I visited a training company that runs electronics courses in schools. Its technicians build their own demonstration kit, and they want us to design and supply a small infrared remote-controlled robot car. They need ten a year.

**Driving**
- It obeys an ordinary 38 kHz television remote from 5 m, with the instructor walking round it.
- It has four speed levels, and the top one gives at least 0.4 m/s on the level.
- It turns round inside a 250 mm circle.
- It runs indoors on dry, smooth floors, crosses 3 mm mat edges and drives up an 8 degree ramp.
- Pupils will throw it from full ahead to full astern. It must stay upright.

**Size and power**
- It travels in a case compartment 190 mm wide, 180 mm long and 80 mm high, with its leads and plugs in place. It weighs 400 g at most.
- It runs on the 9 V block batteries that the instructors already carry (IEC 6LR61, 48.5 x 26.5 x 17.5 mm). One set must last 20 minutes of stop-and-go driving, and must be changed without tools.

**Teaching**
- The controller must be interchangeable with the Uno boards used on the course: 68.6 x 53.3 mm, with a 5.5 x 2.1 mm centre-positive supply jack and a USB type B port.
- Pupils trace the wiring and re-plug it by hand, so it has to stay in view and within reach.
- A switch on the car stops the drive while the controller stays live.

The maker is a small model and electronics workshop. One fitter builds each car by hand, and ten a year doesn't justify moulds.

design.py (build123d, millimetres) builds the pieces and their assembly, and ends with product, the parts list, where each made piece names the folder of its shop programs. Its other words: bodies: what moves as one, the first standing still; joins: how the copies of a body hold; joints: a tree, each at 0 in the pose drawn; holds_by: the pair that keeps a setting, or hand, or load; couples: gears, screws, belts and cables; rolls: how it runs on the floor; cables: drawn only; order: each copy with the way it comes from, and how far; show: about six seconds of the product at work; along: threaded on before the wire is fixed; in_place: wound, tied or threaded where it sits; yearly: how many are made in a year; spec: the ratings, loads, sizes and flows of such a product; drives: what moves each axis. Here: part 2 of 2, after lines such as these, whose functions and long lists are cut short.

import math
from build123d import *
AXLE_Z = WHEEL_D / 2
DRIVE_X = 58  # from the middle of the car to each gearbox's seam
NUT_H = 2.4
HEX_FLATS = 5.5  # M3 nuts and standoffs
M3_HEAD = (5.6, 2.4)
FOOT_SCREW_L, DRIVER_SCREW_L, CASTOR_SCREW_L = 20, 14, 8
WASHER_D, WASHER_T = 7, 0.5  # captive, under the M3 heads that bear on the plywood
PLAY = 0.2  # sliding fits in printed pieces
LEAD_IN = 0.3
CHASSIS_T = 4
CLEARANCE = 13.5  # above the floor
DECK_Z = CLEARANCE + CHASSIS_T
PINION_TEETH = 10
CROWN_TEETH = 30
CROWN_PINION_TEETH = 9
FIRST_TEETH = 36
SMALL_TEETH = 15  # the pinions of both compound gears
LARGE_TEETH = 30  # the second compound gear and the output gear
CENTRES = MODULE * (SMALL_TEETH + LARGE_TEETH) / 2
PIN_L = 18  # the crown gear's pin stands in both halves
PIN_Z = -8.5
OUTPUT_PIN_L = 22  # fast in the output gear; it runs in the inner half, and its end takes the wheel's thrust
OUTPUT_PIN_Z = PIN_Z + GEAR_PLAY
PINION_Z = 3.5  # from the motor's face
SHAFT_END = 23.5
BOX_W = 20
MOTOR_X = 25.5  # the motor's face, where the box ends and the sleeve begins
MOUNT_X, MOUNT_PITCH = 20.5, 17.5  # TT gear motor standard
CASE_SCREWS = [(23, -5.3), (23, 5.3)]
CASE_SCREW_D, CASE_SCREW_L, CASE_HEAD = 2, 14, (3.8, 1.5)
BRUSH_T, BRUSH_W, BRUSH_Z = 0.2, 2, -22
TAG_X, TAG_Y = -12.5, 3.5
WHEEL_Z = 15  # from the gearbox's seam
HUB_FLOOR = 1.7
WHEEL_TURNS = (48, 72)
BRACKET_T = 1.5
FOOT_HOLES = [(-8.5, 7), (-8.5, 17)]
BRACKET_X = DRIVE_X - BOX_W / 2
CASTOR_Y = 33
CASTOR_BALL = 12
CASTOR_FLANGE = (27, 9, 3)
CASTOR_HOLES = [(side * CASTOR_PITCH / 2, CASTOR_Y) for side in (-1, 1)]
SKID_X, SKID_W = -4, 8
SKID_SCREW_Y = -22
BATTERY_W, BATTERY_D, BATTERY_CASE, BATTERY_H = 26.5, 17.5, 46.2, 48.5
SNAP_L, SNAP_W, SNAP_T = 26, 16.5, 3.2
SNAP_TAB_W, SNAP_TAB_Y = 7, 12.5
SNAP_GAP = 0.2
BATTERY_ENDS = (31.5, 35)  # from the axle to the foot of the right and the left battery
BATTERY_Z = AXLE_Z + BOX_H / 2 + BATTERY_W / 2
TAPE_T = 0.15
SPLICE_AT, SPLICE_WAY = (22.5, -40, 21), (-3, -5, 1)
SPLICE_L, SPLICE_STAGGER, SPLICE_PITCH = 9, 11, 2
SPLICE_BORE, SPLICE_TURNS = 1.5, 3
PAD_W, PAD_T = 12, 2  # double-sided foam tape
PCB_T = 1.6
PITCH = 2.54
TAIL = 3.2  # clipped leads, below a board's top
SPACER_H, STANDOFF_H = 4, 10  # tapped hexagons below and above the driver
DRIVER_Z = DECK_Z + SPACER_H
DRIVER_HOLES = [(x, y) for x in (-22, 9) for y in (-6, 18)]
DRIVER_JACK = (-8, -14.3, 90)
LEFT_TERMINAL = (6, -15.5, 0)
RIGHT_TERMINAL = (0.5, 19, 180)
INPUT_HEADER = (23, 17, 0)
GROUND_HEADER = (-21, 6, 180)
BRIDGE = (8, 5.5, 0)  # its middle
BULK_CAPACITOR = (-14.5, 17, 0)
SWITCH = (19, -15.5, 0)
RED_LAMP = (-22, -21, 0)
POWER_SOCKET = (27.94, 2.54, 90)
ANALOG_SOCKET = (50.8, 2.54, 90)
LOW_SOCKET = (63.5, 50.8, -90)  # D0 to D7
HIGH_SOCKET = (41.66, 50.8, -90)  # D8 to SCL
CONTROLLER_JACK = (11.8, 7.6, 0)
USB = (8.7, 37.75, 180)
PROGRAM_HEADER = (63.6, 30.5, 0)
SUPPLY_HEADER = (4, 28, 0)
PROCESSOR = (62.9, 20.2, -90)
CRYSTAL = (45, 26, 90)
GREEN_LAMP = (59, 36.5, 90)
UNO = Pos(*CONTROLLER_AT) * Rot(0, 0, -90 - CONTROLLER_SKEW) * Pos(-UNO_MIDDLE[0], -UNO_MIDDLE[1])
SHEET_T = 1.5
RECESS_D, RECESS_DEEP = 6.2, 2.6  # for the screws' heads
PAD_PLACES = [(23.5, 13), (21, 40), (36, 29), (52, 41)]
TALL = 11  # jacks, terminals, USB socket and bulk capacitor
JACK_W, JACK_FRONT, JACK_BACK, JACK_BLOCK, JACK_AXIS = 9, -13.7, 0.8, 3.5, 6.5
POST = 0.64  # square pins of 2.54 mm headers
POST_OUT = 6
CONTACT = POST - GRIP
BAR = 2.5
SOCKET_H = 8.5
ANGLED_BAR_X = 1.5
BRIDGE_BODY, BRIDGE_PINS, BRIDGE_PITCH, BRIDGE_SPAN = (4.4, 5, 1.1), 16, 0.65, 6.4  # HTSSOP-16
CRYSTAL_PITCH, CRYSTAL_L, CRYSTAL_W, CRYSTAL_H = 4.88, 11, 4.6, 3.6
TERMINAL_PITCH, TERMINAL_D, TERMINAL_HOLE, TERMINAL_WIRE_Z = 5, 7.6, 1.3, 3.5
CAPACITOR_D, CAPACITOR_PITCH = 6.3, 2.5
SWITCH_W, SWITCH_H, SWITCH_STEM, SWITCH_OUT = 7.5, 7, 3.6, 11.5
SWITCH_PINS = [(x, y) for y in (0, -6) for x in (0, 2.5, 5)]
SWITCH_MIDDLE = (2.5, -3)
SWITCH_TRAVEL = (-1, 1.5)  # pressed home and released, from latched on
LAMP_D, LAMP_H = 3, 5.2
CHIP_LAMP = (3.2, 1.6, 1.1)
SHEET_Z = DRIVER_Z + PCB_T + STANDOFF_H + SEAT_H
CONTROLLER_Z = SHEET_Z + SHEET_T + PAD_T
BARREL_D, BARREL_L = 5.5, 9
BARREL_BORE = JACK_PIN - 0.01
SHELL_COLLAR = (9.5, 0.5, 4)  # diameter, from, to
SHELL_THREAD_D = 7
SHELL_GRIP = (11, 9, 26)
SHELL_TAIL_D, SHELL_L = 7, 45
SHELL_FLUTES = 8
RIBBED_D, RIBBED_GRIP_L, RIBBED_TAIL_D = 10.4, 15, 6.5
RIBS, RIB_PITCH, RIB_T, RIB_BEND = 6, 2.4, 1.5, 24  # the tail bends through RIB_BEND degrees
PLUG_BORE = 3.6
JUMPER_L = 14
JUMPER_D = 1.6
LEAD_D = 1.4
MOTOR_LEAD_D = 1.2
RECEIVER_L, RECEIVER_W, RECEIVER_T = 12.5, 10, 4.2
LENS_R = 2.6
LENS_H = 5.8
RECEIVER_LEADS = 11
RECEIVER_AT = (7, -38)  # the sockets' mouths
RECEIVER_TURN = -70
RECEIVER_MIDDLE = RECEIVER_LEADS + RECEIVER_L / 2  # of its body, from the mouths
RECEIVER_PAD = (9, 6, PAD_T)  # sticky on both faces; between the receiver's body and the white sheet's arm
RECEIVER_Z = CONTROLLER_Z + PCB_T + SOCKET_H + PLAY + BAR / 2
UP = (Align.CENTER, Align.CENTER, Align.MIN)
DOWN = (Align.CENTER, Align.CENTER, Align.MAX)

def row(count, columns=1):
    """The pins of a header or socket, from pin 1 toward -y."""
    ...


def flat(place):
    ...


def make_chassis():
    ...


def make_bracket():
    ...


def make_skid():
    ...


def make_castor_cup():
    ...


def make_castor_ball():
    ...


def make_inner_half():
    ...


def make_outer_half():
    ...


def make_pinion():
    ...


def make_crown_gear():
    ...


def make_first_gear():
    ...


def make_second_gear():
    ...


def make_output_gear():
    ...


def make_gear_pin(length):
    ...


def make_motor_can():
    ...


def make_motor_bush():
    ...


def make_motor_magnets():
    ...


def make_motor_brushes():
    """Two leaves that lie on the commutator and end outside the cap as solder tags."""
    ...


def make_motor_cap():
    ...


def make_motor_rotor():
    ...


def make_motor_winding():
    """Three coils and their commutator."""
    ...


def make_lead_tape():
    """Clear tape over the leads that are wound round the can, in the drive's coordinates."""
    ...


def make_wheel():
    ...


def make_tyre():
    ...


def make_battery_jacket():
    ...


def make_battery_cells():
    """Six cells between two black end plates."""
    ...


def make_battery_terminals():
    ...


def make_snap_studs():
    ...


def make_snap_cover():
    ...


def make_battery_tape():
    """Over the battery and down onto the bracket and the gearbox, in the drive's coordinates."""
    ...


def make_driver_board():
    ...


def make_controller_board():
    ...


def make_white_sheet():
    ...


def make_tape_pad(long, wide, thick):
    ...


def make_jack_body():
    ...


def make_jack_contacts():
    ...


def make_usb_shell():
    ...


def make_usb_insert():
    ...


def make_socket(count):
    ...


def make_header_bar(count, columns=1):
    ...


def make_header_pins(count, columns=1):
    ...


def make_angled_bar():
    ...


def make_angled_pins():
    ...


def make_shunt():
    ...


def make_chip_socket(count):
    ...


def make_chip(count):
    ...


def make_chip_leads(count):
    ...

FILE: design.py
def make_bridge_chip():
    with BuildPart() as chip:
        Box(*BRIDGE_BODY, align=UP)
        chamfer(chip.faces().sort_by(Axis.Z)[-1].edges(), 0.15)
        with GridLocations(0, BRIDGE_PITCH, 1, BRIDGE_PINS // 2):
            Box(BRIDGE_SPAN, 0.25, 0.3, align=UP)
    return chip.part


def make_crystal():
    with BuildPart() as crystal:
        for inset, high in ((0, 0.6), (0.8, CRYSTAL_H)):
            with BuildSketch():
                with Locations((CRYSTAL_PITCH / 2, 0)):
                    SlotOverall(CRYSTAL_L - inset, CRYSTAL_W - inset)
            extrude(amount=high)
        fillet(crystal.faces().sort_by(Axis.Z)[-1].edges(), 0.5)
        with Locations((0, 0), (CRYSTAL_PITCH, 0)):
            Cylinder(0.3, TAIL, align=DOWN)
    return crystal.part


def make_terminal_body():
    with BuildPart() as body:
        with Locations((TERMINAL_PITCH / 2, 0)):
            Box(2 * TERMINAL_PITCH, TERMINAL_D, TALL, align=UP)
        chamfer(body.edges().filter_by(Axis.X).group_by(Axis.Z)[-1], 4, 1)
        with Locations((0, 0, TALL), (TERMINAL_PITCH, 0, TALL)):
            Hole(1.9, TALL)
        with Locations(*[(x, -TERMINAL_D / 2, TERMINAL_WIRE_Z) for x in (0, TERMINAL_PITCH)]):
            Box(2.8, TERMINAL_D, 3, mode=Mode.SUBTRACT)
    return body.part


def make_terminal_clamps():
    with BuildPart() as clamps:
        with Locations((0, 0), (TERMINAL_PITCH, 0)):
            Cylinder(1.9, TALL - 1.5, align=UP)
            Cylinder(0.5, TAIL, align=DOWN)
        with Locations((0, 0, TALL - 1.5), (TERMINAL_PITCH, 0, TALL - 1.5)):  # screw slots
            Box(0.6, 4, 1.4, mode=Mode.SUBTRACT)
        with Locations(*[Location((x, 1, TERMINAL_WIRE_Z), (90, 0, 0)) for x in (0, TERMINAL_PITCH)]):
            Cylinder(1, TERMINAL_D, align=UP, mode=Mode.SUBTRACT)
    return clamps.part


def make_capacitor():
    with BuildPart() as capacitor:
        with Locations((CAPACITOR_PITCH / 2, 0)):
            Cylinder(CAPACITOR_D / 2, TALL, align=UP)
        fillet(capacitor.edges().filter_by(GeomType.CIRCLE), 0.4)
        with Locations((0, 0), (CAPACITOR_PITCH, 0)):
            Cylinder(0.3, TAIL, align=DOWN)
    return capacitor.part


def make_switch_body():
    with BuildPart() as body:
        with Locations(SWITCH_MIDDLE):
            Box(SWITCH_W, SWITCH_W, SWITCH_H, align=UP)
        with Locations((*SWITCH_MIDDLE, SWITCH_H)):
            Box(SWITCH_W - 1.5, SWITCH_W - 1.5, 1, align=UP)
        with Locations((*SWITCH_MIDDLE, SWITCH_H / 2 + SWITCH_TRAVEL[0])):
            Box(SWITCH_STEM + 0.06, SWITCH_STEM + 0.06, SWITCH_H, align=UP, mode=Mode.SUBTRACT)
        with Locations(*SWITCH_PINS):
            Cylinder(0.35, TAIL, align=DOWN)
    return body.part


def make_switch_stem():
    with BuildPart() as stem:
        with Locations((*SWITCH_MIDDLE, SWITCH_OUT)):
            Box(SWITCH_STEM, SWITCH_STEM, SWITCH_OUT - SWITCH_H / 2, align=DOWN)
        fillet(stem.faces().sort_by(Axis.Z)[-1].edges(), 0.5)
    return stem.part


def make_red_lamp():
    with BuildPart() as lamp:
        with Locations((PITCH / 2, 0)):
            Cylinder(LAMP_D / 2, LAMP_H, align=UP)
            fillet(lamp.edges().group_by(Axis.Z)[-1], LAMP_D / 2 - 0.05)
            Cylinder(LAMP_D / 2 + 0.4, 1, align=UP)
        with Locations((0, 0), (PITCH, 0)):
            Box(0.5, 0.5, TAIL, align=DOWN)
    return lamp.part


def make_green_lamp():
    with BuildPart() as lamp:
        Box(*CHIP_LAMP, align=UP)
        chamfer(lamp.edges().filter_by(Axis.Y).group_by(Axis.Z)[-1], 0.5)
    return lamp.part


# ---------------------------------------------------------------- plugs, jumpers and receiver


def make_plug_barrel(length):
    """The metal of a barrel plug, which runs this far back into its grip."""
    with BuildPart() as barrel:
        with Locations((0, 0, -BARREL_L)):
            Cylinder(BARREL_D / 2, BARREL_L + length, align=UP)
        chamfer(barrel.edges().group_by(Axis.Z)[0], LEAD_IN)
        with Locations((0, 0, -BARREL_L)):
            Cylinder(BARREL_BORE / 2, BARREL_L - 0.5, align=UP, mode=Mode.SUBTRACT)
    return barrel.part


def make_shell_plug_barrel():
    barrel = make_plug_barrel(SHELL_GRIP[2] - 4)
    with BuildPart() as metal:
        add(barrel)
        with Locations((0, 0, SHELL_COLLAR[2])):
            Cylinder(SHELL_THREAD_D / 2, SHELL_GRIP[1] - SHELL_COLLAR[2], align=UP)
    return metal.part


def make_shell_plug_grip():
    (collar, collar_from, collar_to), (grip, start, end) = SHELL_COLLAR, SHELL_GRIP
    with BuildPart() as shell:
        with BuildSketch(Plane.XZ):
            Polygon((BARREL_D / 2, collar_from), (collar / 2, collar_from), (collar / 2, collar_to), (BARREL_D / 2, collar_to), align=None)
            Polygon((BARREL_D / 2, start), (grip / 2 - 0.5, start), (grip / 2, start + 0.5), (grip / 2, end - 1.5), (SHELL_TAIL_D / 2 + 0.4, end + 1),
                    (SHELL_TAIL_D / 2, SHELL_L - 1), (SHELL_TAIL_D / 2 - 1, SHELL_L), (PLUG_BORE / 2, SHELL_L), (PLUG_BORE / 2, end), (BARREL_D / 2, end - 2), align=None)
            with Locations((SHELL_TAIL_D / 2 + 0.5, (end + SHELL_L) / 2 + 0.5)):  # grooves that let the tail bend
                with GridLocations(0, 3.4, 1, 4):
                    Rectangle(2, 0.8, mode=Mode.SUBTRACT)
        revolve()
        with Locations((0, 0, start + 2)):
            with PolarLocations(grip / 2 + 0.4, SHELL_FLUTES, 180 / SHELL_FLUTES):
                Cylinder(0.9, end - start, align=UP, mode=Mode.SUBTRACT)
    return shell.part


def rib_place(k):
    """Where the ribbed plug's tail is after k ribs; it bends toward +x."""
    radius = RIBS * RIB_PITCH / math.radians(RIB_BEND)
    return Pos(radius, 0, RIBBED_GRIP_L) * Rot(0, RIB_BEND * k / RIBS, 0) * Pos(-radius, 0, 0)


def make_ribbed_plug_grip():
    with BuildPart() as grip:
        with BuildSketch(Plane.XZ):
            Polygon((0, 0.5), (RIBBED_D / 2, 0.5), (RIBBED_D / 2, RIBBED_GRIP_L - 1), (RIBBED_D / 2 - 0.6, RIBBED_GRIP_L), (0, RIBBED_GRIP_L), align=None)
            with Locations((RIBBED_D / 2, RIBBED_GRIP_L / 2)):
                with GridLocations(0, 1.8, 1, 6):
                    Rectangle(0.7, 0.6, mode=Mode.SUBTRACT)
        revolve()
        with BuildLine() as spine:
            ThreePointArc(*[rib_place(k).position for k in (0, RIBS / 2, RIBS - 0.2)])
        with BuildSketch(Plane(rib_place(0))):
            Circle(RIBBED_TAIL_D / 2 - 0.6)
        sweep(path=spine.line)
        for k in range(1, RIBS + 1):
            with Locations(rib_place(k)):
                Cylinder((RIBBED_D + (RIBBED_TAIL_D - RIBBED_D) * k / RIBS) / 2, RIB_T, align=DOWN)
        Cylinder(BARREL_D / 2, RIBBED_GRIP_L - 4, align=UP, mode=Mode.SUBTRACT)
    return grip.part


def make_jumper_plug():
    with BuildPart() as plug:
        Box(BAR, BAR, JUMPER_L, align=UP)
        with Locations((0, BAR / 2, JUMPER_L / 2)):  # window of the contact's latch
            Box(1.3, 0.6, 3.5, mode=Mode.SUBTRACT)
        Box(POST, POST, POST_OUT, align=DOWN)
    return plug.part


def make_jumper_socket():
    with BuildPart() as socket:
        Box(BAR, BAR, JUMPER_L, align=UP)
        with Locations((0, BAR / 2, JUMPER_L / 2)):
            Box(1.3, 0.6, 3.5, mode=Mode.SUBTRACT)
        Box(CONTACT, CONTACT, POST_OUT + 0.5, align=UP, mode=Mode.SUBTRACT)
    return socket.part


def make_receiver_body():
    with BuildPart() as body:
        with BuildSketch(Plane.YZ.offset(RECEIVER_LEADS)):
            Rectangle(RECEIVER_W, RECEIVER_T)
        extrude(amount=RECEIVER_L)
        chamfer(body.edges(), 0.3)
        with Locations(Location((RECEIVER_LEADS + 0.5, 0, LENS_H - RECEIVER_T / 2 - LENS_R), (0, 90, 0))):
            Cylinder(LENS_R, RECEIVER_L - LENS_R - 1.5, align=UP)
        with Locations((RECEIVER_LEADS + RECEIVER_L - LENS_R - 1, 0, LENS_H - RECEIVER_T / 2 - LENS_R)):
            Sphere(LENS_R - 0.01)
    return body.part


def make_receiver_leads():
    """Ground, supply and output: the body has them 2.54 and 5.08 apart, and they are bent to suit three sockets."""
    with BuildPart() as leads:
        with BuildSketch():
            for socket, body in ((1, 1.5), (0, 0.5), (-1, -1.5)):
                path = [(-POST_OUT, socket * PITCH), (2, socket * PITCH), (RECEIVER_LEADS - 3, body * PITCH), (RECEIVER_LEADS, body * PITCH)]
                Polygon(*[(x, y - POST / 2) for x, y in path], *[(x, y + POST / 2) for x, y in reversed(path)], align=None)
        extrude(amount=POST / 2, both=True)
    return leads.part


def make_splice_tape():
    with BuildPart() as tape:
        with BuildSketch():
            Circle(SPLICE_BORE / 2 + SPLICE_TURNS * TAPE_T)
            Circle(SPLICE_BORE / 2, mode=Mode.SUBTRACT)
        extrude(amount=SPLICE_L)
    return tape.part


# ---------------------------------------------------------------- standard fasteners


def make_screw(diameter, length, head_d, head_h, point=0):
    """A pan head screw with a cross recess; a tapping screw has a point."""
    taper, tip = (point, 0.2) if point else (0.35, diameter / 2 - 0.35)
    with BuildPart() as screw:
        with BuildSketch(Plane.XZ) as section:
            Polygon((0, -length), (tip, -length), (diameter / 2, taper - length), (diameter / 2, 0), (head_d / 2, 0), (head_d / 2, head_h), (0, head_h), align=None)
            fillet(section.vertices().group_by(Axis.Y)[-1].sort_by(Axis.X)[-1], head_h / 2)
        revolve()
        with Locations((0, 0, head_h)):
            with PolarLocations(0, 2, 0, 180):
                Box(head_d / 2, head_d / 8, head_h, mode=Mode.SUBTRACT)
    return screw.part


def make_case_screws():
    """The two screws that close a gear motor's case, in the drive's coordinates."""
    screw = make_screw(CASE_SCREW_D, CASE_SCREW_L, *CASE_HEAD)
    with BuildPart() as pair:
        with Locations(*[(x, y, BOX_W / 2 - CASE_HEAD[1] - PLAY) for x, y in CASE_SCREWS]):
            add(screw)
    return pair.part


def make_washer_screw(length):
    """An M3 pan head screw with its captive washer, whose underside lies on z = 0."""
    plain = make_screw(3, length, *M3_HEAD)
    with BuildPart() as screw:
        Cylinder(WASHER_D / 2, WASHER_T, align=UP)
        with Locations((0, 0, WASHER_T)):
            add(plain)
    return screw.part


def make_hexagon(height):
    """An M3 nut, spacer or standoff, tapped right through."""
    with BuildPart() as hexagon:
        with BuildSketch():
            RegularPolygon(HEX_FLATS / 2, 6, major_radius=False)
        extrude(amount=height)
        Hole(1.5)
    return hexagon.part


# ---------------------------------------------------------------- places

SIDES = [Rot(0, 0, 0), Rot(0, 0, 180)]  # right, left: the same drive, turned half round
DRIVES = [side * Plane((DRIVE_X, 0, AXLE_Z), (0, 1, 0), (1, 0, 0)).location for side in SIDES]
MOTORS = [drive * Plane((MOTOR_X, 0, 0), (0, 0, 1), (-1, 0, 0)).location for drive in DRIVES]
OUTPUTS = [drive * Rot(0, 0, turn) for drive, turn in zip(DRIVES, WHEEL_TURNS)]
BRACKETS = [side * Pos(BRACKET_X, 0, DECK_Z) for side in SIDES]
BATTERIES = [side * Plane((DRIVE_X, end, BATTERY_Z), (0, 0, 1), (0, -1, 0)).location for side, end in zip(SIDES, BATTERY_ENDS)]
MOUNTS = [drive * Pos(MOUNT_X, side * MOUNT_PITCH / 2) for drive in DRIVES for side in (-1, 1)]
FEET = [bracket * Pos(*hole) for bracket in BRACKETS for hole in FOOT_HOLES]
RECEIVER = Location((*RECEIVER_AT, RECEIVER_Z), (0, 0, RECEIVER_TURN))
FLIP = Rot(180, 0, 0)


def on_driver(place):
    return Pos(0, 0, DRIVER_Z + PCB_T) * flat(place)


def on_controller(place):
    return Pos(0, 0, CONTROLLER_Z + PCB_T) * UNO * flat(place)


JACKS = [on_controller(CONTROLLER_JACK), on_driver(DRIVER_JACK)]
PLUGS = [jack * Plane((JACK_FRONT, 0, JACK_AXIS), (0, -1, 0), (-1, 0, 0)).location for jack in JACKS]
TERMINALS = [on_driver(RIGHT_TERMINAL), on_driver(LEFT_TERMINAL)]
# Jumper plugs in D4, D5, D6, D9, D10, 5 V and both grounds
JUMPER_PLUGS = [on_controller(socket) * Pos(0, -k * PITCH, SOCKET_H) for socket, pins in ((LOW_SOCKET, (4, 5, 6)), (HIGH_SOCKET, (1, 2)), (POWER_SOCKET, (4, 5, 6))) for k in pins]
# Jumper sockets on the bridge's four inputs, on the driver's ground and on the receiver's three leads
JUMPER_SOCKETS = [*[on_driver(INPUT_HEADER) * Pos(*pin, BAR) for pin in row(4)],
                  on_driver(GROUND_HEADER) * Pos(ANGLED_BAR_X + BAR, 0, PITCH / 2) * Rot(0, 90, 0) * Rot(0, 0, 90),
                  *[RECEIVER * Pos(0, k * PITCH) * Rot(0, -90, 0) * Rot(0, 0, -90) for k in (-1, 0, 1)]]
PADS = [UNO * Pos(x, y, SHEET_Z + SHEET_T) for x, y in PAD_PLACES]
SPLICE = Plane(SPLICE_AT, z_dir=SPLICE_WAY, x_dir=Vector(SPLICE_WAY).cross(Vector(0, 0, 1))).location
SPLICES = [SPLICE * Pos(SPLICE_PITCH / 2, 0, 0), SPLICE * Pos(-SPLICE_PITCH / 2, 0, SPLICE_STAGGER)]  # minus, plus

if __name__ == "__main__":
    bracket, inner_half, outer_half, gear_pin = make_bracket(), make_inner_half(), make_outer_half(), make_gear_pin(PIN_L)
    pinion, crown_gear, first_gear, second_gear, output_gear = make_pinion(), make_crown_gear(), make_first_gear(), make_second_gear(), make_output_gear()
    can, bush, magnets, cap, brushes = make_motor_can(), make_motor_bush(), make_motor_magnets(), make_motor_cap(), make_motor_brushes()
    rotor, winding, lead_tape, wheel, tyre = make_motor_rotor(), make_motor_winding(), make_lead_tape(), make_wheel(), make_tyre()
    jacket, cells, terminals, battery_tape = make_battery_jacket(), make_battery_cells(), make_battery_terminals(), make_battery_tape()
    snap_cover, snap_studs, jack_body, jack_contacts = make_snap_cover(), make_snap_studs(), make_jack_body(), make_jack_contacts()
    terminal_body, terminal_clamps, socket_8 = make_terminal_body(), make_terminal_clamps(), make_socket(8)
    jumper_plug, jumper_socket, pad, splice_tape = make_jumper_plug(), make_jumper_socket(), make_tape_pad(PAD_W, PAD_W, PAD_T), make_splice_tape()
    nut, spacer, standoff = (make_hexagon(height) for height in (NUT_H, SPACER_H, STANDOFF_H))
    foot_screw, driver_screw, castor_screw = (make_washer_screw(length) for length in (FOOT_SCREW_L, DRIVER_SCREW_L, CASTOR_SCREW_L))
    mount_screw, sheet_screw = (make_screw(3, length, *M3_HEAD) for length in (25, 6))
    skid_screw, wheel_screw = make_screw(2.9, 9.5, 5.5, 2.4, 2.3), make_screw(1.7, 8, 3.2, 1.4, 1.35)
    output_pin, case_screws = make_gear_pin(OUTPUT_PIN_L), make_case_screws()
    rotors = [motor * Rot(0, 0, 180 / PINION_TEETH) for motor in MOTORS]

    assembly = Compound(children=[
        Pos(0, 0, CLEARANCE) * make_chassis(),  # Chassis-1
        *[place * bracket for place in BRACKETS],  # Bracket
        *[place * Pos(0, 0, -CHASSIS_T) * FLIP * foot_screw for place in FEET],  # Foot screw
        *[place * Pos(0, 0, BRACKET_T) * Rot(0, 0, 30) * nut for place in FEET],  # Foot nut
        Pos(0, CASTOR_Y, CLEARANCE) * make_castor_cup(),  # Castor cup-1
        Pos(0, CASTOR_Y, CASTOR_BALL / 2) * make_castor_ball(),  # Castor ball-1
        *[Pos(x, y, DECK_Z) * castor_screw for x, y in CASTOR_HOLES],  # Castor screw
        Pos(SKID_X, 0, CLEARANCE) * make_skid(),  # Skid-1
        Pos(SKID_X, SKID_SCREW_Y, DECK_Z) * skid_screw,  # Skid screw-1
        *[place * inner_half for place in DRIVES],  # Inner half
        *[place * outer_half for place in DRIVES],  # Outer half
        *[place * Pos(CENTRES, 0, PIN_Z) * gear_pin for place in DRIVES],  # Gear pin
        *[place * Pos(0, 0, OUTPUT_PIN_Z) * output_pin for place in OUTPUTS],  # Output pin
        *[place * Pos(CENTRES, 0) * crown_gear for place in DRIVES],  # Crown gear
        *[place * Rot(0, 0, 180) * first_gear for place in DRIVES],  # First gear
        *[place * Pos(CENTRES, 0) * second_gear for place in DRIVES],  # Second gear
        *[place * output_gear for place in OUTPUTS],  # Output gear
        *[place * case_screws for place in DRIVES],  # Case screws
        *[place * Pos(0, 0, -BOX_W / 2 - BRACKET_T) * FLIP * mount_screw for place in MOUNTS],  # Mount screw
        *[place * Pos(0, 0, BOX_W / 2) * nut for place in MOUNTS],  # Mount nut
        *[place * can for place in MOTORS],  # Motor can
        *[place * bush for place in MOTORS],  # Motor bush
        *[place * magnets for place in MOTORS],  # Motor magnets
        *[place * cap for place in MOTORS],  # Motor cap
        *[place * brushes for place in MOTORS],  # Motor brushes
        *[place * rotor for place in rotors],  # Motor rotor
        *[place * winding for place in rotors],  # Motor winding
        *[place * Pos(0, 0, PINION_Z) * pinion for place in rotors],  # Pinion
        *[place * lead_tape for place in DRIVES],  # Lead tape
        *[place * Pos(0, 0, WHEEL_Z) * wheel for place in OUTPUTS],  # Wheel
        *[place * Pos(0, 0, WHEEL_Z) * tyre for place in OUTPUTS],  # Tyre
        *[place * Pos(0, 0, SHAFT_END + HUB_FLOOR) * wheel_screw for place in OUTPUTS],  # Wheel screw
        *[place * jacket for place in BATTERIES],  # Battery jacket
        *[place * cells for place in BATTERIES],  # Battery cells
        *[place * terminals for place in BATTERIES],  # Battery terminals
        *[place * battery_tape for place in DRIVES],  # Battery tape
        *[place * snap_cover for place in BATTERIES],  # Snap cover
        *[place * snap_studs for place in BATTERIES],  # Snap studs
        Pos(0, 0, DRIVER_Z) * make_driver_board(),  # Driver board-1
        *[Pos(x, y, DECK_Z) * spacer for x, y in DRIVER_HOLES],  # Spacer
        *[Pos(x, y, CLEARANCE) * FLIP * driver_screw for x, y in DRIVER_HOLES],  # Driver screw
        *[Pos(x, y, DRIVER_Z + PCB_T) * standoff for x, y in DRIVER_HOLES],  # Standoff
        *[Pos(x, y, SHEET_Z + SHEET_T - RECESS_DEEP) * sheet_screw for x, y in DRIVER_HOLES],  # Sheet screw
        on_driver(BRIDGE) * make_bridge_chip(),  # Bridge chip-1
        *[place * terminal_body for place in TERMINALS],  # Terminal body
        *[place * terminal_clamps for place in TERMINALS],  # Terminal clamps
        on_driver(BULK_CAPACITOR) * make_capacitor(),  # Bulk capacitor-1
        on_driver(SWITCH) * make_switch_body(),  # Switch body-1
        on_driver(SWITCH) * make_switch_stem(),  # Switch stem-1
        on_driver(RED_LAMP) * make_red_lamp(),  # Red lamp-1
        on_driver(INPUT_HEADER) * make_header_bar(4),  # Input header bar-1
        on_driver(INPUT_HEADER) * make_header_pins(4),  # Input header pins-1
        on_driver(GROUND_HEADER) * make_angled_bar(),  # Ground header bar-1
        on_driver(GROUND_HEADER) * make_angled_pins(),  # Ground header pins-1
        *[place * jack_body for place in JACKS],  # Jack body
        *[place * jack_contacts for place in JACKS],  # Jack contacts
        *[place * pad for place in PADS],  # Tape pad
        Pos(0, 0, SHEET_Z) * UNO * make_white_sheet(),  # White sheet-1
        Pos(0, 0, CONTROLLER_Z) * UNO * make_controller_board(),  # Controller board-1
        on_controller(PROCESSOR) * make_chip_socket(28),  # Processor socket-1
        on_controller(PROCESSOR) * make_chip(28),  # Processor chip-1
        on_controller(PROCESSOR) * make_chip_leads(28),  # Processor leads-1
        on_controller(CRYSTAL) * make_crystal(),  # Crystal-1
        on_controller(GREEN_LAMP) * make_green_lamp(),  # Green lamp-1
        on_controller(USB) * make_usb_shell(),  # USB shell-1
        on_controller(USB) * make_usb_insert(),  # USB insert-1
        on_controller(ANALOG_SOCKET) * make_socket(6),  # Socket 6-way-1
        *[on_controller(place) * socket_8 for place in (POWER_SOCKET, LOW_SOCKET)],  # Socket 8-way
        on_controller(HIGH_SOCKET) * make_socket(10),  # Socket 10-way-1
        on_controller(PROGRAM_HEADER) * make_header_bar(3, 2),  # Program header bar-1
        on_controller(PROGRAM_HEADER) * make_header_pins(3, 2),  # Program header pins-1
        on_controller(SUPPLY_HEADER) * make_header_bar(3),  # Supply header bar-1
        on_controller(SUPPLY_HEADER) * make_header_pins(3),  # Supply header pins-1
        on_controller(SUPPLY_HEADER) * Pos(0, -PITCH, BAR) * make_shunt(),  # Shunt-1
        PLUGS[0] * make_shell_plug_grip(),  # Shell plug grip-1
        PLUGS[0] * make_shell_plug_barrel(),  # Shell plug barrel-1
        PLUGS[1] * make_ribbed_plug_grip(),  # Ribbed plug grip-1
        PLUGS[1] * make_plug_barrel(RIBBED_GRIP_L - 4),  # Ribbed plug barrel-1
        *[place * jumper_plug for place in JUMPER_PLUGS],  # Jumper plug
        *[place * jumper_socket for place in JUMPER_SOCKETS],  # Jumper socket
        RECEIVER * make_receiver_body(),  # Receiver body-1
        RECEIVER * make_receiver_leads(),  # Receiver leads-1
        RECEIVER * Pos(RECEIVER_MIDDLE, 0, -RECEIVER_T / 2 - PAD_T) * make_tape_pad(*RECEIVER_PAD),  # Receiver pad-1
        *[place * splice_tape for place in SPLICES],  # Splice tape
    ])


# ---------------------------------------------------------------- product


def copies(name, *numbers):
    return [f"{name}-{n}" for n in numbers]


def point(place, *at):
    return [round(v, 3) for v in (place * Pos(*at)).position]


def way(place, *direction):
    return [round(v, 4) for v in (place * Pos(*direction)).position - place.position]


def bought(name, material, finish, grams, **more):
    return {"bought": name, "material": material, "finish": finish, "grams": grams, **more}


def washer_screw(length, grams):
    thread = {"male": True, "d": 3, "pitch": 0.5, "from": [0, 0, 0], "to": [0, 0, WASHER_T - length]}
    return bought(f"pan head screw M3 x {length} with captive washer, ISO 10644", "steel", "zinc steel", grams, threads=[thread])


def nylon_standoff(height, grams):
    thread = {"male": False, "d": 3, "pitch": 0.5, "from": [0, 0, 0], "to": [0, 0, height]}
    return bought(f"hexagon standoff M3 x {height}, female-female, 5.5 across flats, nylon", "nylon", BLACK, grams, threads=[thread])


MOTOR = "BO gear motor 1:48, straight, 6 V, 170 rpm, 0.075 N m and 1 A at stall, shaft on one side"
MOTOR_PARTS = ["Inner half", "Outer half", "Case screws", "Gear pin", "Output pin", "Pinion", "Crown gear", "First gear", "Second gear", "Output gear",
               "Motor can", "Motor bush", "Motor magnets", "Motor cap", "Motor brushes", "Motor rotor", "Motor winding"]
BATTERY = "9 V alkaline block battery, IEC 6LR61, 0.55 Ah, steel jacket"
BATTERY_PARTS = ["Battery jacket", "Battery cells", "Battery terminals"]
SNAP = "9 V battery snap, soft vinyl, with two leads"
CASTOR = "mini ball castor 12, 13.5 high, two M3 holes"
JACK = "DC-005 power jack 5.5 x 2.1, 24 V 2.5 A"
TERMINAL = "terminal block, 2 poles, pcb 5.00 mm, 11 high, 10 A"
PUSH_SWITCH = "PCB latching push switch 7.5 x 7.5, two poles, 30 V 0.1 A"
TAPE = "clear cellulose tape"
BLACK = "black plastic"
IVORY = "#d6d2b4 plastic"
GEAR_WHITE = "#f0eee4 plastic"
HANDS = {1: "right", 2: "left"}


def drive_joints(n):
    hand, drive, motor = HANDS[n], DRIVES[n - 1], MOTORS[n - 1]
    pins = (("wheel", 0), ("second gear", CENTRES), ("first gear", 0), ("crown gear", CENTRES))
    return [*[{"name": f"{hand} {name}", "type": "hinge", "on": "frame", "moves": f"{hand} {name}", "at": point(drive, x, 0, 0), "axis": [1, 0, 0]} for name, x in pins],
            {"name": f"{hand} rotor", "type": "hinge", "on": "frame", "moves": f"{hand} rotor", "at": point(motor, 0, 0, 0), "axis": [0, 1, 0]}]


def drive_couples(n):
    hand = HANDS[n]
    meshes = [("second gear", "wheel", -LARGE_TEETH / SMALL_TEETH, "Second gear", "Output gear"),
              ("first gear", "second gear", -LARGE_TEETH / SMALL_TEETH, "First gear", "Second gear"),
              ("crown gear", "first gear", -FIRST_TEETH / CROWN_PINION_TEETH, "Crown gear", "First gear"),
              ("rotor", "crown gear", CROWN_TEETH / PINION_TEETH, "Pinion", "Crown gear")]
    return [{"follows": f"{hand} {a}", "drive": f"{hand} {b}", "ratio": ratio, "between": [f"{one}-{n}", f"{other}-{n}"]} for a, b, ratio, one, other in meshes]


def drive_bodies(n):
    parts = {"wheel": ["Output gear", "Output pin", "Wheel", "Tyre", "Wheel screw"], "second gear": ["Second gear"], "first gear": ["First gear"],
             "crown gear": ["Crown gear"], "rotor": ["Motor rotor", "Motor winding", "Pinion"]}
    return {f"{HANDS[n]} {body}": [f"{name}-{n}" for name in names] for body, names in parts.items()}


def drive_joins(n):
    pairs = [("Wheel", "Output gear", "press"), ("Tyre", "Wheel", "press"), ("Lead tape", "Outer half", "glue"), ("Lead tape", "Inner half", "glue"),
             # The battery's tape peels off by hand, and is renewed with the battery
             ("Battery tape", "Battery jacket", "glue"), ("Battery tape", "Outer half", "glue"), ("Battery tape", "Bracket", "glue"),
             # The studs are riveted into battery and snap as sold, and spring over each other
             ("Battery terminals", "Battery cells", "press"), ("Snap studs", "Snap cover", "press"), ("Snap studs", "Battery terminals", "press")]
    return [[f"{a}-{n}", f"{b}-{n}", how] for a, b, how in pairs]


def put(names, direction=None, travel=30):
    return {"put": names, "from": direction, "travel": travel} if direction else {"put": names}


def drive_steps(n):
    hand, drive, pair = HANDS[n], DRIVES[n - 1], (2 * n - 1, 2 * n)
    out, back = way(drive, 0, 0, 1), way(drive, 0, 0, -1)
    return [
        {"group": f"{hand} drive", "steps": [
            put([f"{name}-{n}" for name in MOTOR_PARTS]),
            # The motor's leads are soldered on and wound before the tape.
            {"put": [f"Lead tape-{n}"], "in_place": "wound"},
            put([f"Bracket-{n}"], back), put(copies("Mount screw", *pair), back), put(copies("Mount nut", *pair), out)]},
        {"group": f"{hand} wheel", "steps": [put([f"Wheel-{n}"]), put([f"Tyre-{n}"], out, 15)]},
        put([f"@{hand} drive"], UPWARD), put(copies("Foot screw", *pair), DOWNWARD), put(copies("Foot nut", *pair), UPWARD),
        put([f"@{hand} wheel"], out), put([f"Wheel screw-{n}"], out)]


def battery_steps(n):
    return [put([f"{name}-{n}" for name in BATTERY_PARTS], UPWARD), {"put": [f"Battery tape-{n}"], "in_place": "wound"},
            put([f"Snap cover-{n}", f"Snap studs-{n}"], way(BATTERIES[n - 1], 0, 0, 1), 10)]


UPWARD, DOWNWARD = [0, 0, 1], [0, 0, -1]
# Units that are soldered to each board; the first copy of a unit has the leads.
DRIVER_UNITS = [["Bridge chip-1"], ["Terminal clamps-1", "Terminal body-1"], ["Terminal clamps-2", "Terminal body-2"], ["Bulk capacitor-1"],
                ["Switch body-1", "Switch stem-1"], ["Red lamp-1"], ["Input header pins-1", "Input header bar-1"],
                ["Ground header pins-1", "Ground header bar-1"], ["Jack contacts-2", "Jack body-2"]]
CONTROLLER_UNITS = [["Green lamp-1"], ["Crystal-1"], ["Processor socket-1"], ["Socket 6-way-1"], ["Socket 8-way-1"], ["Socket 8-way-2"], ["Socket 10-way-1"],
                    ["Program header pins-1", "Program header bar-1"], ["Supply header pins-1", "Supply header bar-1"],
                    ["USB shell-1", "USB insert-1"], ["Jack contacts-1", "Jack body-1"]]


def splice(side):
    """A lead's way along both wraps: it runs through its own, and past the other."""
    return [(SPLICE * Pos(side * SPLICE_PITCH / 2, 0, z)).position for z in (-LEAD_D, SPLICE_L / 2, SPLICE_STAGGER + SPLICE_L / 2, SPLICE_STAGGER + SPLICE_L + LEAD_D / 2)]


# Where the loose wires lie between their ends
ROUTES = {
    "motor supply plus": [(40.5, -21, 55.5), (37.5, -21, 50), (39, -20.5, 44), (45, -20, 39), (51.5, -20.5, 33.5), (53, -23, 27), (48.5, -26, 22.5),
                          (37.5, -28.5, 21.5), (28.5, -33, 19.5), *splice(-1), (7.5, -63.5, 25.5), (-0.5, -63.5, 27)],
    "motor supply minus": [(39, -18.5, 54), (33.5, -15, 50.5), (33, -13.5, 45), (36.5, -14.5, 39), (39, -18, 32), (38, -21.5, 24.5),
                           (33, -24.5, 21.5), (26, -32.5, 20), *splice(1), (6.5, -61.5, 26), (0.5, -62, 28)],
    "logic supply plus": [(-41, 17, 56.5), (-39, 22, 55.5), (-42.5, 30, 53.5), (-48, 45, 52), (-47.5, 69, 50), (-40, 85, 49), (-29, 91, 49),
                          (-21, 87, 46.5)],
    "logic supply minus": [(-39.5, 17, 54), (-37, 23, 52), (-39.5, 38, 50), (-40, 56, 49), (-37, 73, 47), (-31, 85.5, 45.5), (-24, 86, 46.5)],
    "D5": [(14.5, -21.5, 69.5), (18, -20, 70), (25.5, -14.5, 63), (29, -2.5, 55.5), (27.5, 6, 49.5), (23.5, 9, 44)],
    "D6": [(13, -19.5, 68.5), (19, -16.5, 70.5), (27, -8, 64), (32, 3, 57), (29, 10, 50), (24.5, 12, 44.5)],
    "D9": [(15, -11, 69), (20, -9.5, 70), (26.5, -4, 63.5), (27, 5, 56), (25, 12, 49)],
    "D10": [(14, -7.5, 68), (18.5, -5.5, 70), (28, -1.5, 65.5), (34.5, 7, 60), (32, 14, 52.5), (25, 17, 46)],
    "common ground": [(-40, -8, 69), (-45, -5, 69.5), (-48, 0.5, 64.5), (-44, 3, 48.5), (-46.5, 5.5, 36.5), (-45, 6, 27.5)],
    "receiver ground": [(-34, -6.5, 68.5), (-26, -7, 70), (-17.5, -7.5, 62), (-9, -14, 54.5), (-8, -27, 53.5), (-13.5, -39.5, 51.5), (-22, -41, 50.5),
                        (-32, -36, 50.5), (-41.5, -23, 51), (-44.5, -8, 52), (-41, 5, 53), (-30, 7, 54), (-17, 5, 54.5), (-8, -1, 52.5),
                        (0.5, -14, 51)],
    "receiver supply": [(-33.5, -4, 68.5), (-25.5, -3, 70), (-17, -1, 65), (-9, -3, 60.5), (-6, -12, 58), (-5.5, -22, 56.5), (-8, -31, 56),
                        (-13.5, -38, 56), (-22, -39.5, 56), (-30.5, -33, 56), (-36.5, -22.5, 56), (-39.5, -8, 56.5), (-37, 7, 57), (-29.5, 12, 57.5),
                        (-20, 7, 57), (-10, -3, 53.5), (-2, -15, 51)],
    "receiver output": [(13.5, -29, 70), (17.5, -35.5, 67.5), (16, -37, 58.5), (8.5, -33, 54), (-1, -31, 53), (-12, -33, 50.5), (-21, -29.5, 53),
                        (-25.5, -20, 56.5), (-24.5, -10, 58.5), (-19, 2.5, 60.5), (-11, 3.5, 59.5), (-5.5, -4, 57), (-3, -18, 54.5),
                        (-2.5, -31, 54.5), (-8, -39.5, 53.5), (-20, -38.5, 53.5), (-32, -33.5, 53.5), (-40, -21, 53.5), (-42.5, -6, 54.5),
                        (-39.5, 11, 55), (-30, 19, 55.5), (-21.5, 14, 54), (-13, -2, 51.5), (-4.5, -16, 50.5)],
    "right motor 1": [(44.5, 39, 31), (42.5, 33, 25.5), (38.5, 26.5, 21.5), (33.5, 25.5, 19.5), (28, 29, 19), (20, 32.5, 21), (6, 31.5, 25),
                      (1, 27, 26.5)],
    "right motor 2": [(45, 41, 30), (43, 39.5, 24), (38, 36, 20), (30, 34.5, 19.5), (19, 35, 21), (2, 34, 25), (-4, 28, 26.5)],
    "left motor 1": [(-44.5, -39, 30), (-43, -37.5, 23), (-39, -33.5, 20), (-31, -29.6, 18.5), (-20, -28.9, 18.4), (-11, -28.9, 18.4), (-3, -29, 18.6),
                     (4, -29.6, 21), (9.5, -29.5, 25.2), (11.3, -24, 26.6)],
    "left motor 2": [(-45, -41, 30), (-44, -39.5, 22), (-40, -35.8, 19.5), (-31, -31.4, 18.5), (-20, -30.8, 18.4), (-12, -30.8, 18.4), (-4, -30.8, 18.7),
                     (1.5, -31, 21.5), (5.3, -30, 25.6), (6.3, -24, 26.5)],
}
WOUND_R, WOUND_TURNS = 12.6, 2  # the motor leads round the can
WOUND_PITCH = 2 * MOTOR_LEAD_D + 0.4


def wire(diameter, colour, start, route, end):
    """A wire from one mouth to another. A mouth is a place whose z points the way that the wire leaves it."""
    points = [start.position, *map(Vector, route), end.position]
    ways = [(b - a).normalized() * (c - b).length + (c - b).normalized() * (b - a).length for a, b, c in zip(points, points[1:], points[2:])]
    ways = [Vector(way(start, 0, 0, 1)), *ways, Vector(way(end, 0, 0, -1))]
    through = [["frame", [round(v, 2) for v in at], [round(v, 3) for v in along.normalized()]] for at, along in zip(points, ways)]
    return {"d": diameter, "finish": f"{colour} plastic", "through": through}


def jumper(colour, plug, route, socket):
    return wire(JUMPER_D, colour, JUMPER_PLUGS[plug - 1] * Pos(0, 0, JUMPER_L), ROUTES[route], JUMPER_SOCKETS[socket - 1] * Pos(0, 0, JUMPER_L))


def battery_lead(colour, n, side, route, tail):
    snap = BATTERIES[n - 1] * Pos(side * 0.6 * LEAD_D, SNAP_TAB_Y, BATTERY_H + SNAP_GAP + SNAP_T / 2) * Rot(-90, 0, 0)
    return wire(LEAD_D, colour, snap, ROUTES[route], tail * Pos(0, -side * 0.6 * LEAD_D))


def motor_lead(colour, n, side, route, pole):
    """From a solder tag, round the can under its tape, and on to a screw terminal."""
    drive, tag_x = DRIVES[n - 1], MOTOR_X - BRUSH_Z
    tag = drive * Pos(tag_x, side * TAG_Y, TAG_X + BRUSH_W / 2) * Rot(90, 0, 0) * Rot(0, -20 if side > 0 else -5, 0)
    first = tag_x - WOUND_PITCH * (0.75 if side > 0 else 0.25)
    turns = [drive * Rot(-angle, 0, 0) * Pos(first - WOUND_PITCH * angle / 360, 0, -WOUND_R) for angle in range(30 if side > 0 else 60, 360 * WOUND_TURNS, 30)]
    clamp = TERMINALS[n - 1] * Pos(pole * TERMINAL_PITCH, 0, TERMINAL_WIRE_Z) * Rot(90, 0, 0)
    return wire(MOTOR_LEAD_D, colour, tag, [turn.position for turn in turns] + ROUTES[route], clamp)


RED, ORANGE, AMBER, BLUE, DARK = "#b82c24", "#f09858", "#cc6a34", "#2c3c80", "#18181a"
RIBBED_TAIL = PLUGS[1] * rib_place(RIBS)
# Rails
#   9 V logic, 50 mA: left battery, snap, its two leads, screw-shell plug, controller's jack, diode, 0.2 A resettable fuse, AMS1117.
#   5 V logic, 45 mA: AMS1117, shunt; feeds the ATmega328P, the USB bridge, the green lamp and the receiver.
#   9 V motors, 0.4 A running and 1.6 A with both motors stalled: right battery, snap, its two leads, ribbed plug, driver's jack,
#     resettable fuse (holds 0.75 A, trips by 1.5 A), diode, AP63200 step-down converter (2 A; it passes a sagging battery straight through).
#   6.4 V motors: from that converter to the DRV8833, which leaves the motors 6 V. It bears 1.5 A a channel, limits each to 1 A, and
#     loses 0.5 W with both stalled. It makes its own logic supply and works down to 2.7 V; a part-used battery (7.8 V, 3 ohm) leaves
#     it 3.7 V at a start. A black jumper joins the two grounds.
# Loads and inputs
#   Right motor: DRV8833 bridge A, far terminal, blue and amber leads; pulsed by D9 and D10 through two black jumpers.
#   Left motor: DRV8833 bridge B, near terminal, red and amber leads; pulsed by D5 and D6 through two black jumpers.
#   Receiver: 5 V by the orange jumper, ground by a black one, output by the amber one to D4.
#   USB port: a USBLC6-2SC6 TVS array beside the socket clamps both data lines and the bus supply to ground.
#   There is no brake, encoder or fan. The driver's switch carries 0.1 mA to the converter's enable pin, and so cuts both drives.
CABLES = [
    battery_lead(RED, 1, 1, "motor supply plus", RIBBED_TAIL), battery_lead(DARK, 1, -1, "motor supply minus", RIBBED_TAIL),
    battery_lead(RED, 2, 1, "logic supply plus", PLUGS[0] * Pos(0, 0, SHELL_L)), battery_lead(DARK, 2, -1, "logic supply minus", PLUGS[0] * Pos(0, 0, SHELL_L)),
    jumper(DARK, 2, "D5", 4), jumper(DARK, 3, "D6", 3), jumper(DARK, 4, "D9", 2), jumper(DARK, 5, "D10", 1), jumper(DARK, 8, "common ground", 5),
    jumper(DARK, 7, "receiver ground", 8), jumper(ORANGE, 6, "receiver supply", 7), jumper(AMBER, 1, "receiver output", 6),
    motor_lead(BLUE, 1, 1, "right motor 1", 0), motor_lead(AMBER, 1, -1, "right motor 2", 1),
    motor_lead(AMBER, 2, 1, "left motor 1", 1), motor_lead(RED, 2, -1, "left motor 2", 0),
]

product = {
    "name": "IR remote-controlled robot car",
    "yearly": 10,  # built by hand, one at a time
    "pieces": {
        "Chassis": {"folder": "chassis", "material": "plywood", "finish": "#d4d2c2 paint"},
        "Bracket": {"folder": "bracket", "material": "steel DC01", "finish": "zinc steel"},
        "Wheel": {"folder": "wheel", "material": "PA12", "finish": BLACK},
        "Tyre": {"folder": "tyre", "material": "rubber NR", "finish": "black rubber"},
        "White sheet": {"folder": "white_sheet", "material": "PA12", "finish": "white plastic"},
        "Skid": {"folder": "skid", "material": "PA12", "finish": BLACK},
        "Driver board": {"folder": "driver_board", "material": "FR4", "finish": "#17603a plastic"},
        "Controller board": {"folder": "controller_board", "material": "FR4", "finish": "#17603a plastic"},
        "Wheel screw": {"bought": "TAPPING 1.7x8"},
        "Skid screw": {"bought": "TAPPING 2.9x9.5"},
        # The foot nuts and the castor's screws go on with medium threadlocker.
        # The mount nuts bear on the gearbox's ABS, and take a plastic-safe cyanoacrylate threadlocker instead.
        "Mount screw": {"bought": "ISO7045 M3x25"},
        "Sheet screw": {"bought": "ISO7045 M3x6"},
        "Foot screw": washer_screw(FOOT_SCREW_L, 1.4),
        "Driver screw": washer_screw(DRIVER_SCREW_L, 1.1),
        "Castor screw": washer_screw(CASTOR_SCREW_L, 0.85),
        "Mount nut": {"bought": "ISO4032 M3"},
        "Foot nut": {"bought": "ISO4032 M3"},
        "Spacer": nylon_standoff(SPACER_H, 0.1),
        "Standoff": nylon_standoff(STANDOFF_H, 0.25),
        "Castor cup": bought(CASTOR, "zinc steel", "zinc steel", 9.5, threads=[
            {"male": False, "d": 3, "pitch": 0.5, "from": [x, 0, 0], "to": [x, 0, -CASTOR_FLANGE[2]]} for x, _ in CASTOR_HOLES]),
        "Castor ball": bought(CASTOR, "bearing steel", "chrome", 7.1),
        "Inner half": bought(MOTOR, "abs", IVORY, 4.4),
        "Outer half": bought(MOTOR, "abs", IVORY, 4.1),
        "Case screws": bought(MOTOR, "steel", "zinc steel", 0.7),
        "Gear pin": bought(MOTOR, "hardened steel", "steel", 0.44),
        "Output pin": bought(MOTOR, "hardened steel", "steel", 0.54),
        "Pinion": bought(MOTOR, "pom", GEAR_WHITE, 0.1),
        "Crown gear": bought(MOTOR, "nylon", GEAR_WHITE, 0.55),
        "First gear": bought(MOTOR, "pom", GEAR_WHITE, 1.1),
        "Second gear": bought(MOTOR, "nylon", GEAR_WHITE, 0.5),
        "Output gear": bought(MOTOR, "pom", "#d9a08c plastic", 1),
        "Motor can": bought(MOTOR, "steel", "zinc steel", 6.6),
        "Motor bush": bought(MOTOR, "sintered bronze", "bronze", 0.2),
        "Motor magnets": bought(MOTOR, "ferrite", "dark grey", 4.4),
        "Motor cap": bought(MOTOR, "nylon", "#c9c7a0 plastic", 1.1),
        "Motor brushes": bought(MOTOR, "phosphor bronze", "copper", 0.1),
        "Motor rotor": bought(MOTOR, "steel", "steel", 4.6),
        "Motor winding": bought(MOTOR, "copper", "copper", 2),
        "Battery jacket": bought(BATTERY, "steel", "#1450c0 paint", 8),
        "Battery cells": bought(BATTERY, "alkaline cells", BLACK, 36),
        "Battery terminals": bought(BATTERY, "nickel steel", "nickel", 1),
        "Snap cover": bought(SNAP, "pvc", "#3572ac plastic", 1.4),
        "Snap studs": bought(SNAP, "brass", "nickel", 0.9),
        "Battery tape": bought(TAPE + " 12 mm", "acetate", "clear", 0.1, flexible=True),
        "Lead tape": bought(TAPE + " 14 mm", "acetate", "clear", 0.1, flexible=True),
        "Splice tape": bought("clear PVC insulating tape 9 mm, three turns", "pvc", "clear", 0.03, flexible=True),
        "Receiver pad": bought("double-sided foam tape pad 9 x 6 x 2", "foam", "black", 0.02),
        "Tape pad": bought("double-sided foam tape pad 12 x 12 x 2", "foam", "white", 0.04),
        "Bridge chip": bought("DRV8833 dual H-bridge, HTSSOP-16, 2.7 to 10.8 V, 1.5 A, 2 A peak", "epoxy", "#26262a plastic", 0.06),
        "Terminal body": bought(TERMINAL, "pa66", "#2a62b0 plastic", 0.6),
        "Terminal clamps": bought(TERMINAL, "brass", "nickel", 1.2),
        "Bulk capacitor": bought("electrolytic capacitor 100 uF 25 V, 6.3 x 11", "aluminium", BLACK, 0.5),
        "Switch body": bought(PUSH_SWITCH, "pa66", "#4a4a44 plastic", 0.6),
        "Switch stem": bought(PUSH_SWITCH, "pom", "#d8d8c8 plastic", 0.15),
        "Red lamp": bought("red LED, 3 mm, 20 mA", "epoxy", "#ff1020 plastic", 0.1),
        "Input header bar": bought("4-pin male strip, 2.54 mm", "pbt", BLACK, 0.08),
        "Input header pins": bought("4-pin male strip, 2.54 mm", "brass", "tin", 0.16),
        "Ground header bar": bought("2-pin male strip, 2.54 mm, angled", "pbt", BLACK, 0.04),
        "Ground header pins": bought("2-pin male strip, 2.54 mm, angled", "brass", "tin", 0.1),
        "Jack body": bought(JACK, "pbt", BLACK, 1.2),
        "Jack contacts": bought(JACK, "brass", "nickel", 0.4),
        "Processor socket": bought("DIP-28 socket", "pbt", BLACK, 1.4),
        "Processor chip": bought("ATmega328P-PU microcontroller, DIP-28", "epoxy", "#26262a plastic", 1.6),
        "Processor leads": bought("ATmega328P-PU microcontroller, DIP-28", "copper", "tin", 0.4),
        "Crystal": bought("crystal 16 MHz, HC-49S", "steel", "nickel", 0.5),
        "Green lamp": bought("green LED, 1206, 20 mA", "epoxy", "#8cff3c plastic", 0.01),
        "USB shell": bought("USB type B socket, angled, for boards", "steel", "nickel", 2.2),
        "USB insert": bought("USB type B socket, angled, for boards", "pbt", "white plastic", 1.4),
        "Socket 6-way": bought("6-way socket strip, 2.54 mm", "pbt and brass", BLACK, 0.5),
        "Socket 8-way": bought("8-way socket strip, 2.54 mm", "pbt and brass", BLACK, 0.7),
        "Socket 10-way": bought("10-way socket strip, 2.54 mm", "pbt and brass", BLACK, 0.9),
        "Program header bar": bought("6-pin male strip in two rows, 2.54 mm", "pbt", BLACK, 0.12),
        "Program header pins": bought("6-pin male strip in two rows, 2.54 mm", "brass", "tin", 0.24),
        "Supply header bar": bought("3-pin male strip, 2.54 mm", "pbt", BLACK, 0.06),
        "Supply header pins": bought("3-pin male strip, 2.54 mm", "brass", "tin", 0.12),
        "Shunt": bought("jumper shunt 2.54 mm", "pbt and brass", BLACK, 0.1),
        "Shell plug grip": bought("DC barrel plug 5.5 x 2.1, screw shell", "pvc", BLACK, 1.9),
        "Shell plug barrel": bought("DC barrel plug 5.5 x 2.1, screw shell", "brass", "#8c8460 brass", 2.4),
        "Ribbed plug grip": bought("DC barrel plug 5.5 x 2.1, moulded, with leads", "pvc", BLACK, 1.9),
        "Ribbed plug barrel": bought("DC barrel plug 5.5 x 2.1, moulded, with leads", "brass", "nickel", 1.8),
        "Jumper plug": bought("jumper wire end, male, 2.54 mm", "pbt and brass", BLACK, 0.2),
        "Jumper socket": bought("jumper wire end, female, 2.54 mm", "pbt and brass", BLACK, 0.2),
        "Receiver body": bought("TSOP1738 infrared receiver, 38 kHz, 5 V", "epoxy", "#0c0c10 plastic", 0.8),
        "Receiver leads": bought("TSOP1738 infrared receiver, 38 kHz, 5 V", "copper", "tin", 0.2),
    },
    "bodies": {"frame": ["Chassis-1"], **drive_bodies(1), **drive_bodies(2), "castor ball": ["Castor ball-1"], "power switch": ["Switch stem-1"]},
    "joins": [
        *drive_joins(1), *drive_joins(2),
        *[[unit[0], "Driver board-1", "solder"] for unit in DRIVER_UNITS],
        *[[unit[0], "Controller board-1", "solder"] for unit in CONTROLLER_UNITS],
        ["Program header pins-1", "Program header bar-1", "press"],
        *[[pad, face, "glue"] for pad in copies("Tape pad", 1, 2, 3, 4) for face in ("White sheet-1", "Controller board-1")],
        *[["Receiver pad-1", face, "glue"] for face in ("White sheet-1", "Receiver body-1")],
        # Processor, shunt, plugs and jumpers sit in sprung contacts, and pull out by hand
        ["Processor leads-1", "Processor socket-1", "press"], ["Shunt-1", "Supply header pins-1", "press"],
        ["Shell plug barrel-1", "Jack contacts-1", "press"], ["Ribbed plug barrel-1", "Jack contacts-2", "press"],
        *[[f"Jumper plug-{n}", socket, "press"] for n, socket in enumerate(3 * ["Socket 8-way-2"] + 2 * ["Socket 10-way-1"] + 3 * ["Socket 8-way-1"], 1)],
        *[[f"Jumper socket-{n}", pins, "press"] for n, pins in enumerate(4 * ["Input header pins-1"] + ["Ground header pins-1"] + 3 * ["Receiver leads-1"], 1)],
    ],
    "joints": [*drive_joints(1), *drive_joints(2),
               # The ball rolls every way
               {"name": "castor ball", "type": "hinge", "on": "frame", "moves": "castor ball", "at": [0, CASTOR_Y, CASTOR_BALL / 2], "axis": [1, 0, 0]},
               {"name": "power switch", "type": "slide", "on": "frame", "moves": "power switch", "at": point(on_driver(SWITCH), *SWITCH_MIDDLE, SWITCH_H),
                "axis": UPWARD, "range": list(SWITCH_TRAVEL), "holds_by": ["Switch stem-1", "Switch body-1"]}],
    "couples": [*drive_couples(1), *drive_couples(2)],
    # 2.4 mN m x 48 x 0.65 at stall, and 8200 rpm / 48 without load, both at 6 V. One motor gets its stall current; both
    # together sag a fresh battery to 0.8 A and 0.06 N m each, which is more than the tyres hold.
    "drives": [{"joint": f"{hand} wheel", "by": [f"Motor can-{n}", f"Motor rotor-{n}"], "rated": 0.02, "peak": 0.075, "speed": 1020, "brake": False} for n, hand in HANDS.items()],
    "rolls": {"along": [0, -1, 0], "wheels": [["right wheel", "Tyre-1"], ["left wheel", "Tyre-2"], ["castor ball", "Castor ball-1"]]},
    "cables": CABLES,
    "order": [
        put(["Chassis-1"]),
        put(["Castor cup-1", "Castor ball-1"], DOWNWARD), put(["Skid-1"], DOWNWARD),
        put(copies("Castor screw", 1, 2), UPWARD), put(["Skid screw-1"], UPWARD),
        *drive_steps(1), *drive_steps(2),
        # The spacers lock these four screws to the chassis as studs. The driver drops over them, and the standoffs clamp it before it is wired.
        put(copies("Driver screw", 1, 2, 3, 4), DOWNWARD), put(copies("Spacer", 1, 2, 3, 4), UPWARD),
        {"group": "driver", "steps": [put(["Driver board-1"]), *[put(unit, UPWARD, 15) for unit in DRIVER_UNITS], put(["Jumper socket-5"], [-1, 0, 0], 8)]},
        put(["@driver"], UPWARD, 60), put(copies("Standoff", 1, 2, 3, 4), UPWARD),
        *[put([f"Jumper socket-{n}"], UPWARD) for n in (1, 2, 3, 4)],
        # The motor leads go into their terminals now. To reach them later, the receiver and the controller are peeled off and the sheet unscrewed from above.
        put(["White sheet-1"], UPWARD), put(copies("Sheet screw", 1, 2, 3, 4), UPWARD),
        put(copies("Tape pad", 1, 2, 3, 4), UPWARD),
        {"group": "controller", "steps": [put(["Controller board-1"]), *[put(unit, UPWARD, 15) for unit in CONTROLLER_UNITS],
                                          put(["Processor chip-1", "Processor leads-1"], UPWARD, 15), put(["Shunt-1"], UPWARD, 15)]},
        put(["@controller"], UPWARD),
        *[put([f"Jumper plug-{n}"], UPWARD) for n in range(1, 9)],
        put(["Receiver pad-1"], UPWARD), put(["Receiver body-1", "Receiver leads-1"], UPWARD),
        *[put([f"Jumper socket-{n}"], way(RECEIVER, -1, 0, 0), 10) for n in (6, 7, 8)],
        *battery_steps(1), *battery_steps(2), {"put": copies("Splice tape", 1, 2), "in_place": "wound"},
        put(["Shell plug grip-1", "Shell plug barrel-1"], way(PLUGS[0], 0, 0, 1), 15), put(["Ribbed plug grip-1", "Ribbed plug barrel-1"], way(PLUGS[1], 0, 0, 1), 15),
    ],
    "show": [*[{"move": {"power switch": to}, "seconds": 0.2} for to in (SWITCH_TRAVEL[0], 0)], {"light": True, "seconds": 0.3},
             *[{"move": {"roll": to}, "seconds": 0.9, "steady": True} for to in (25, 75, 150, 250)],
             {"move": {"roll": 0}, "seconds": 2}],
    "spec": {"size": [170, None, 70], "grams": 345, "volts": 9},  # the mass is an estimate
}
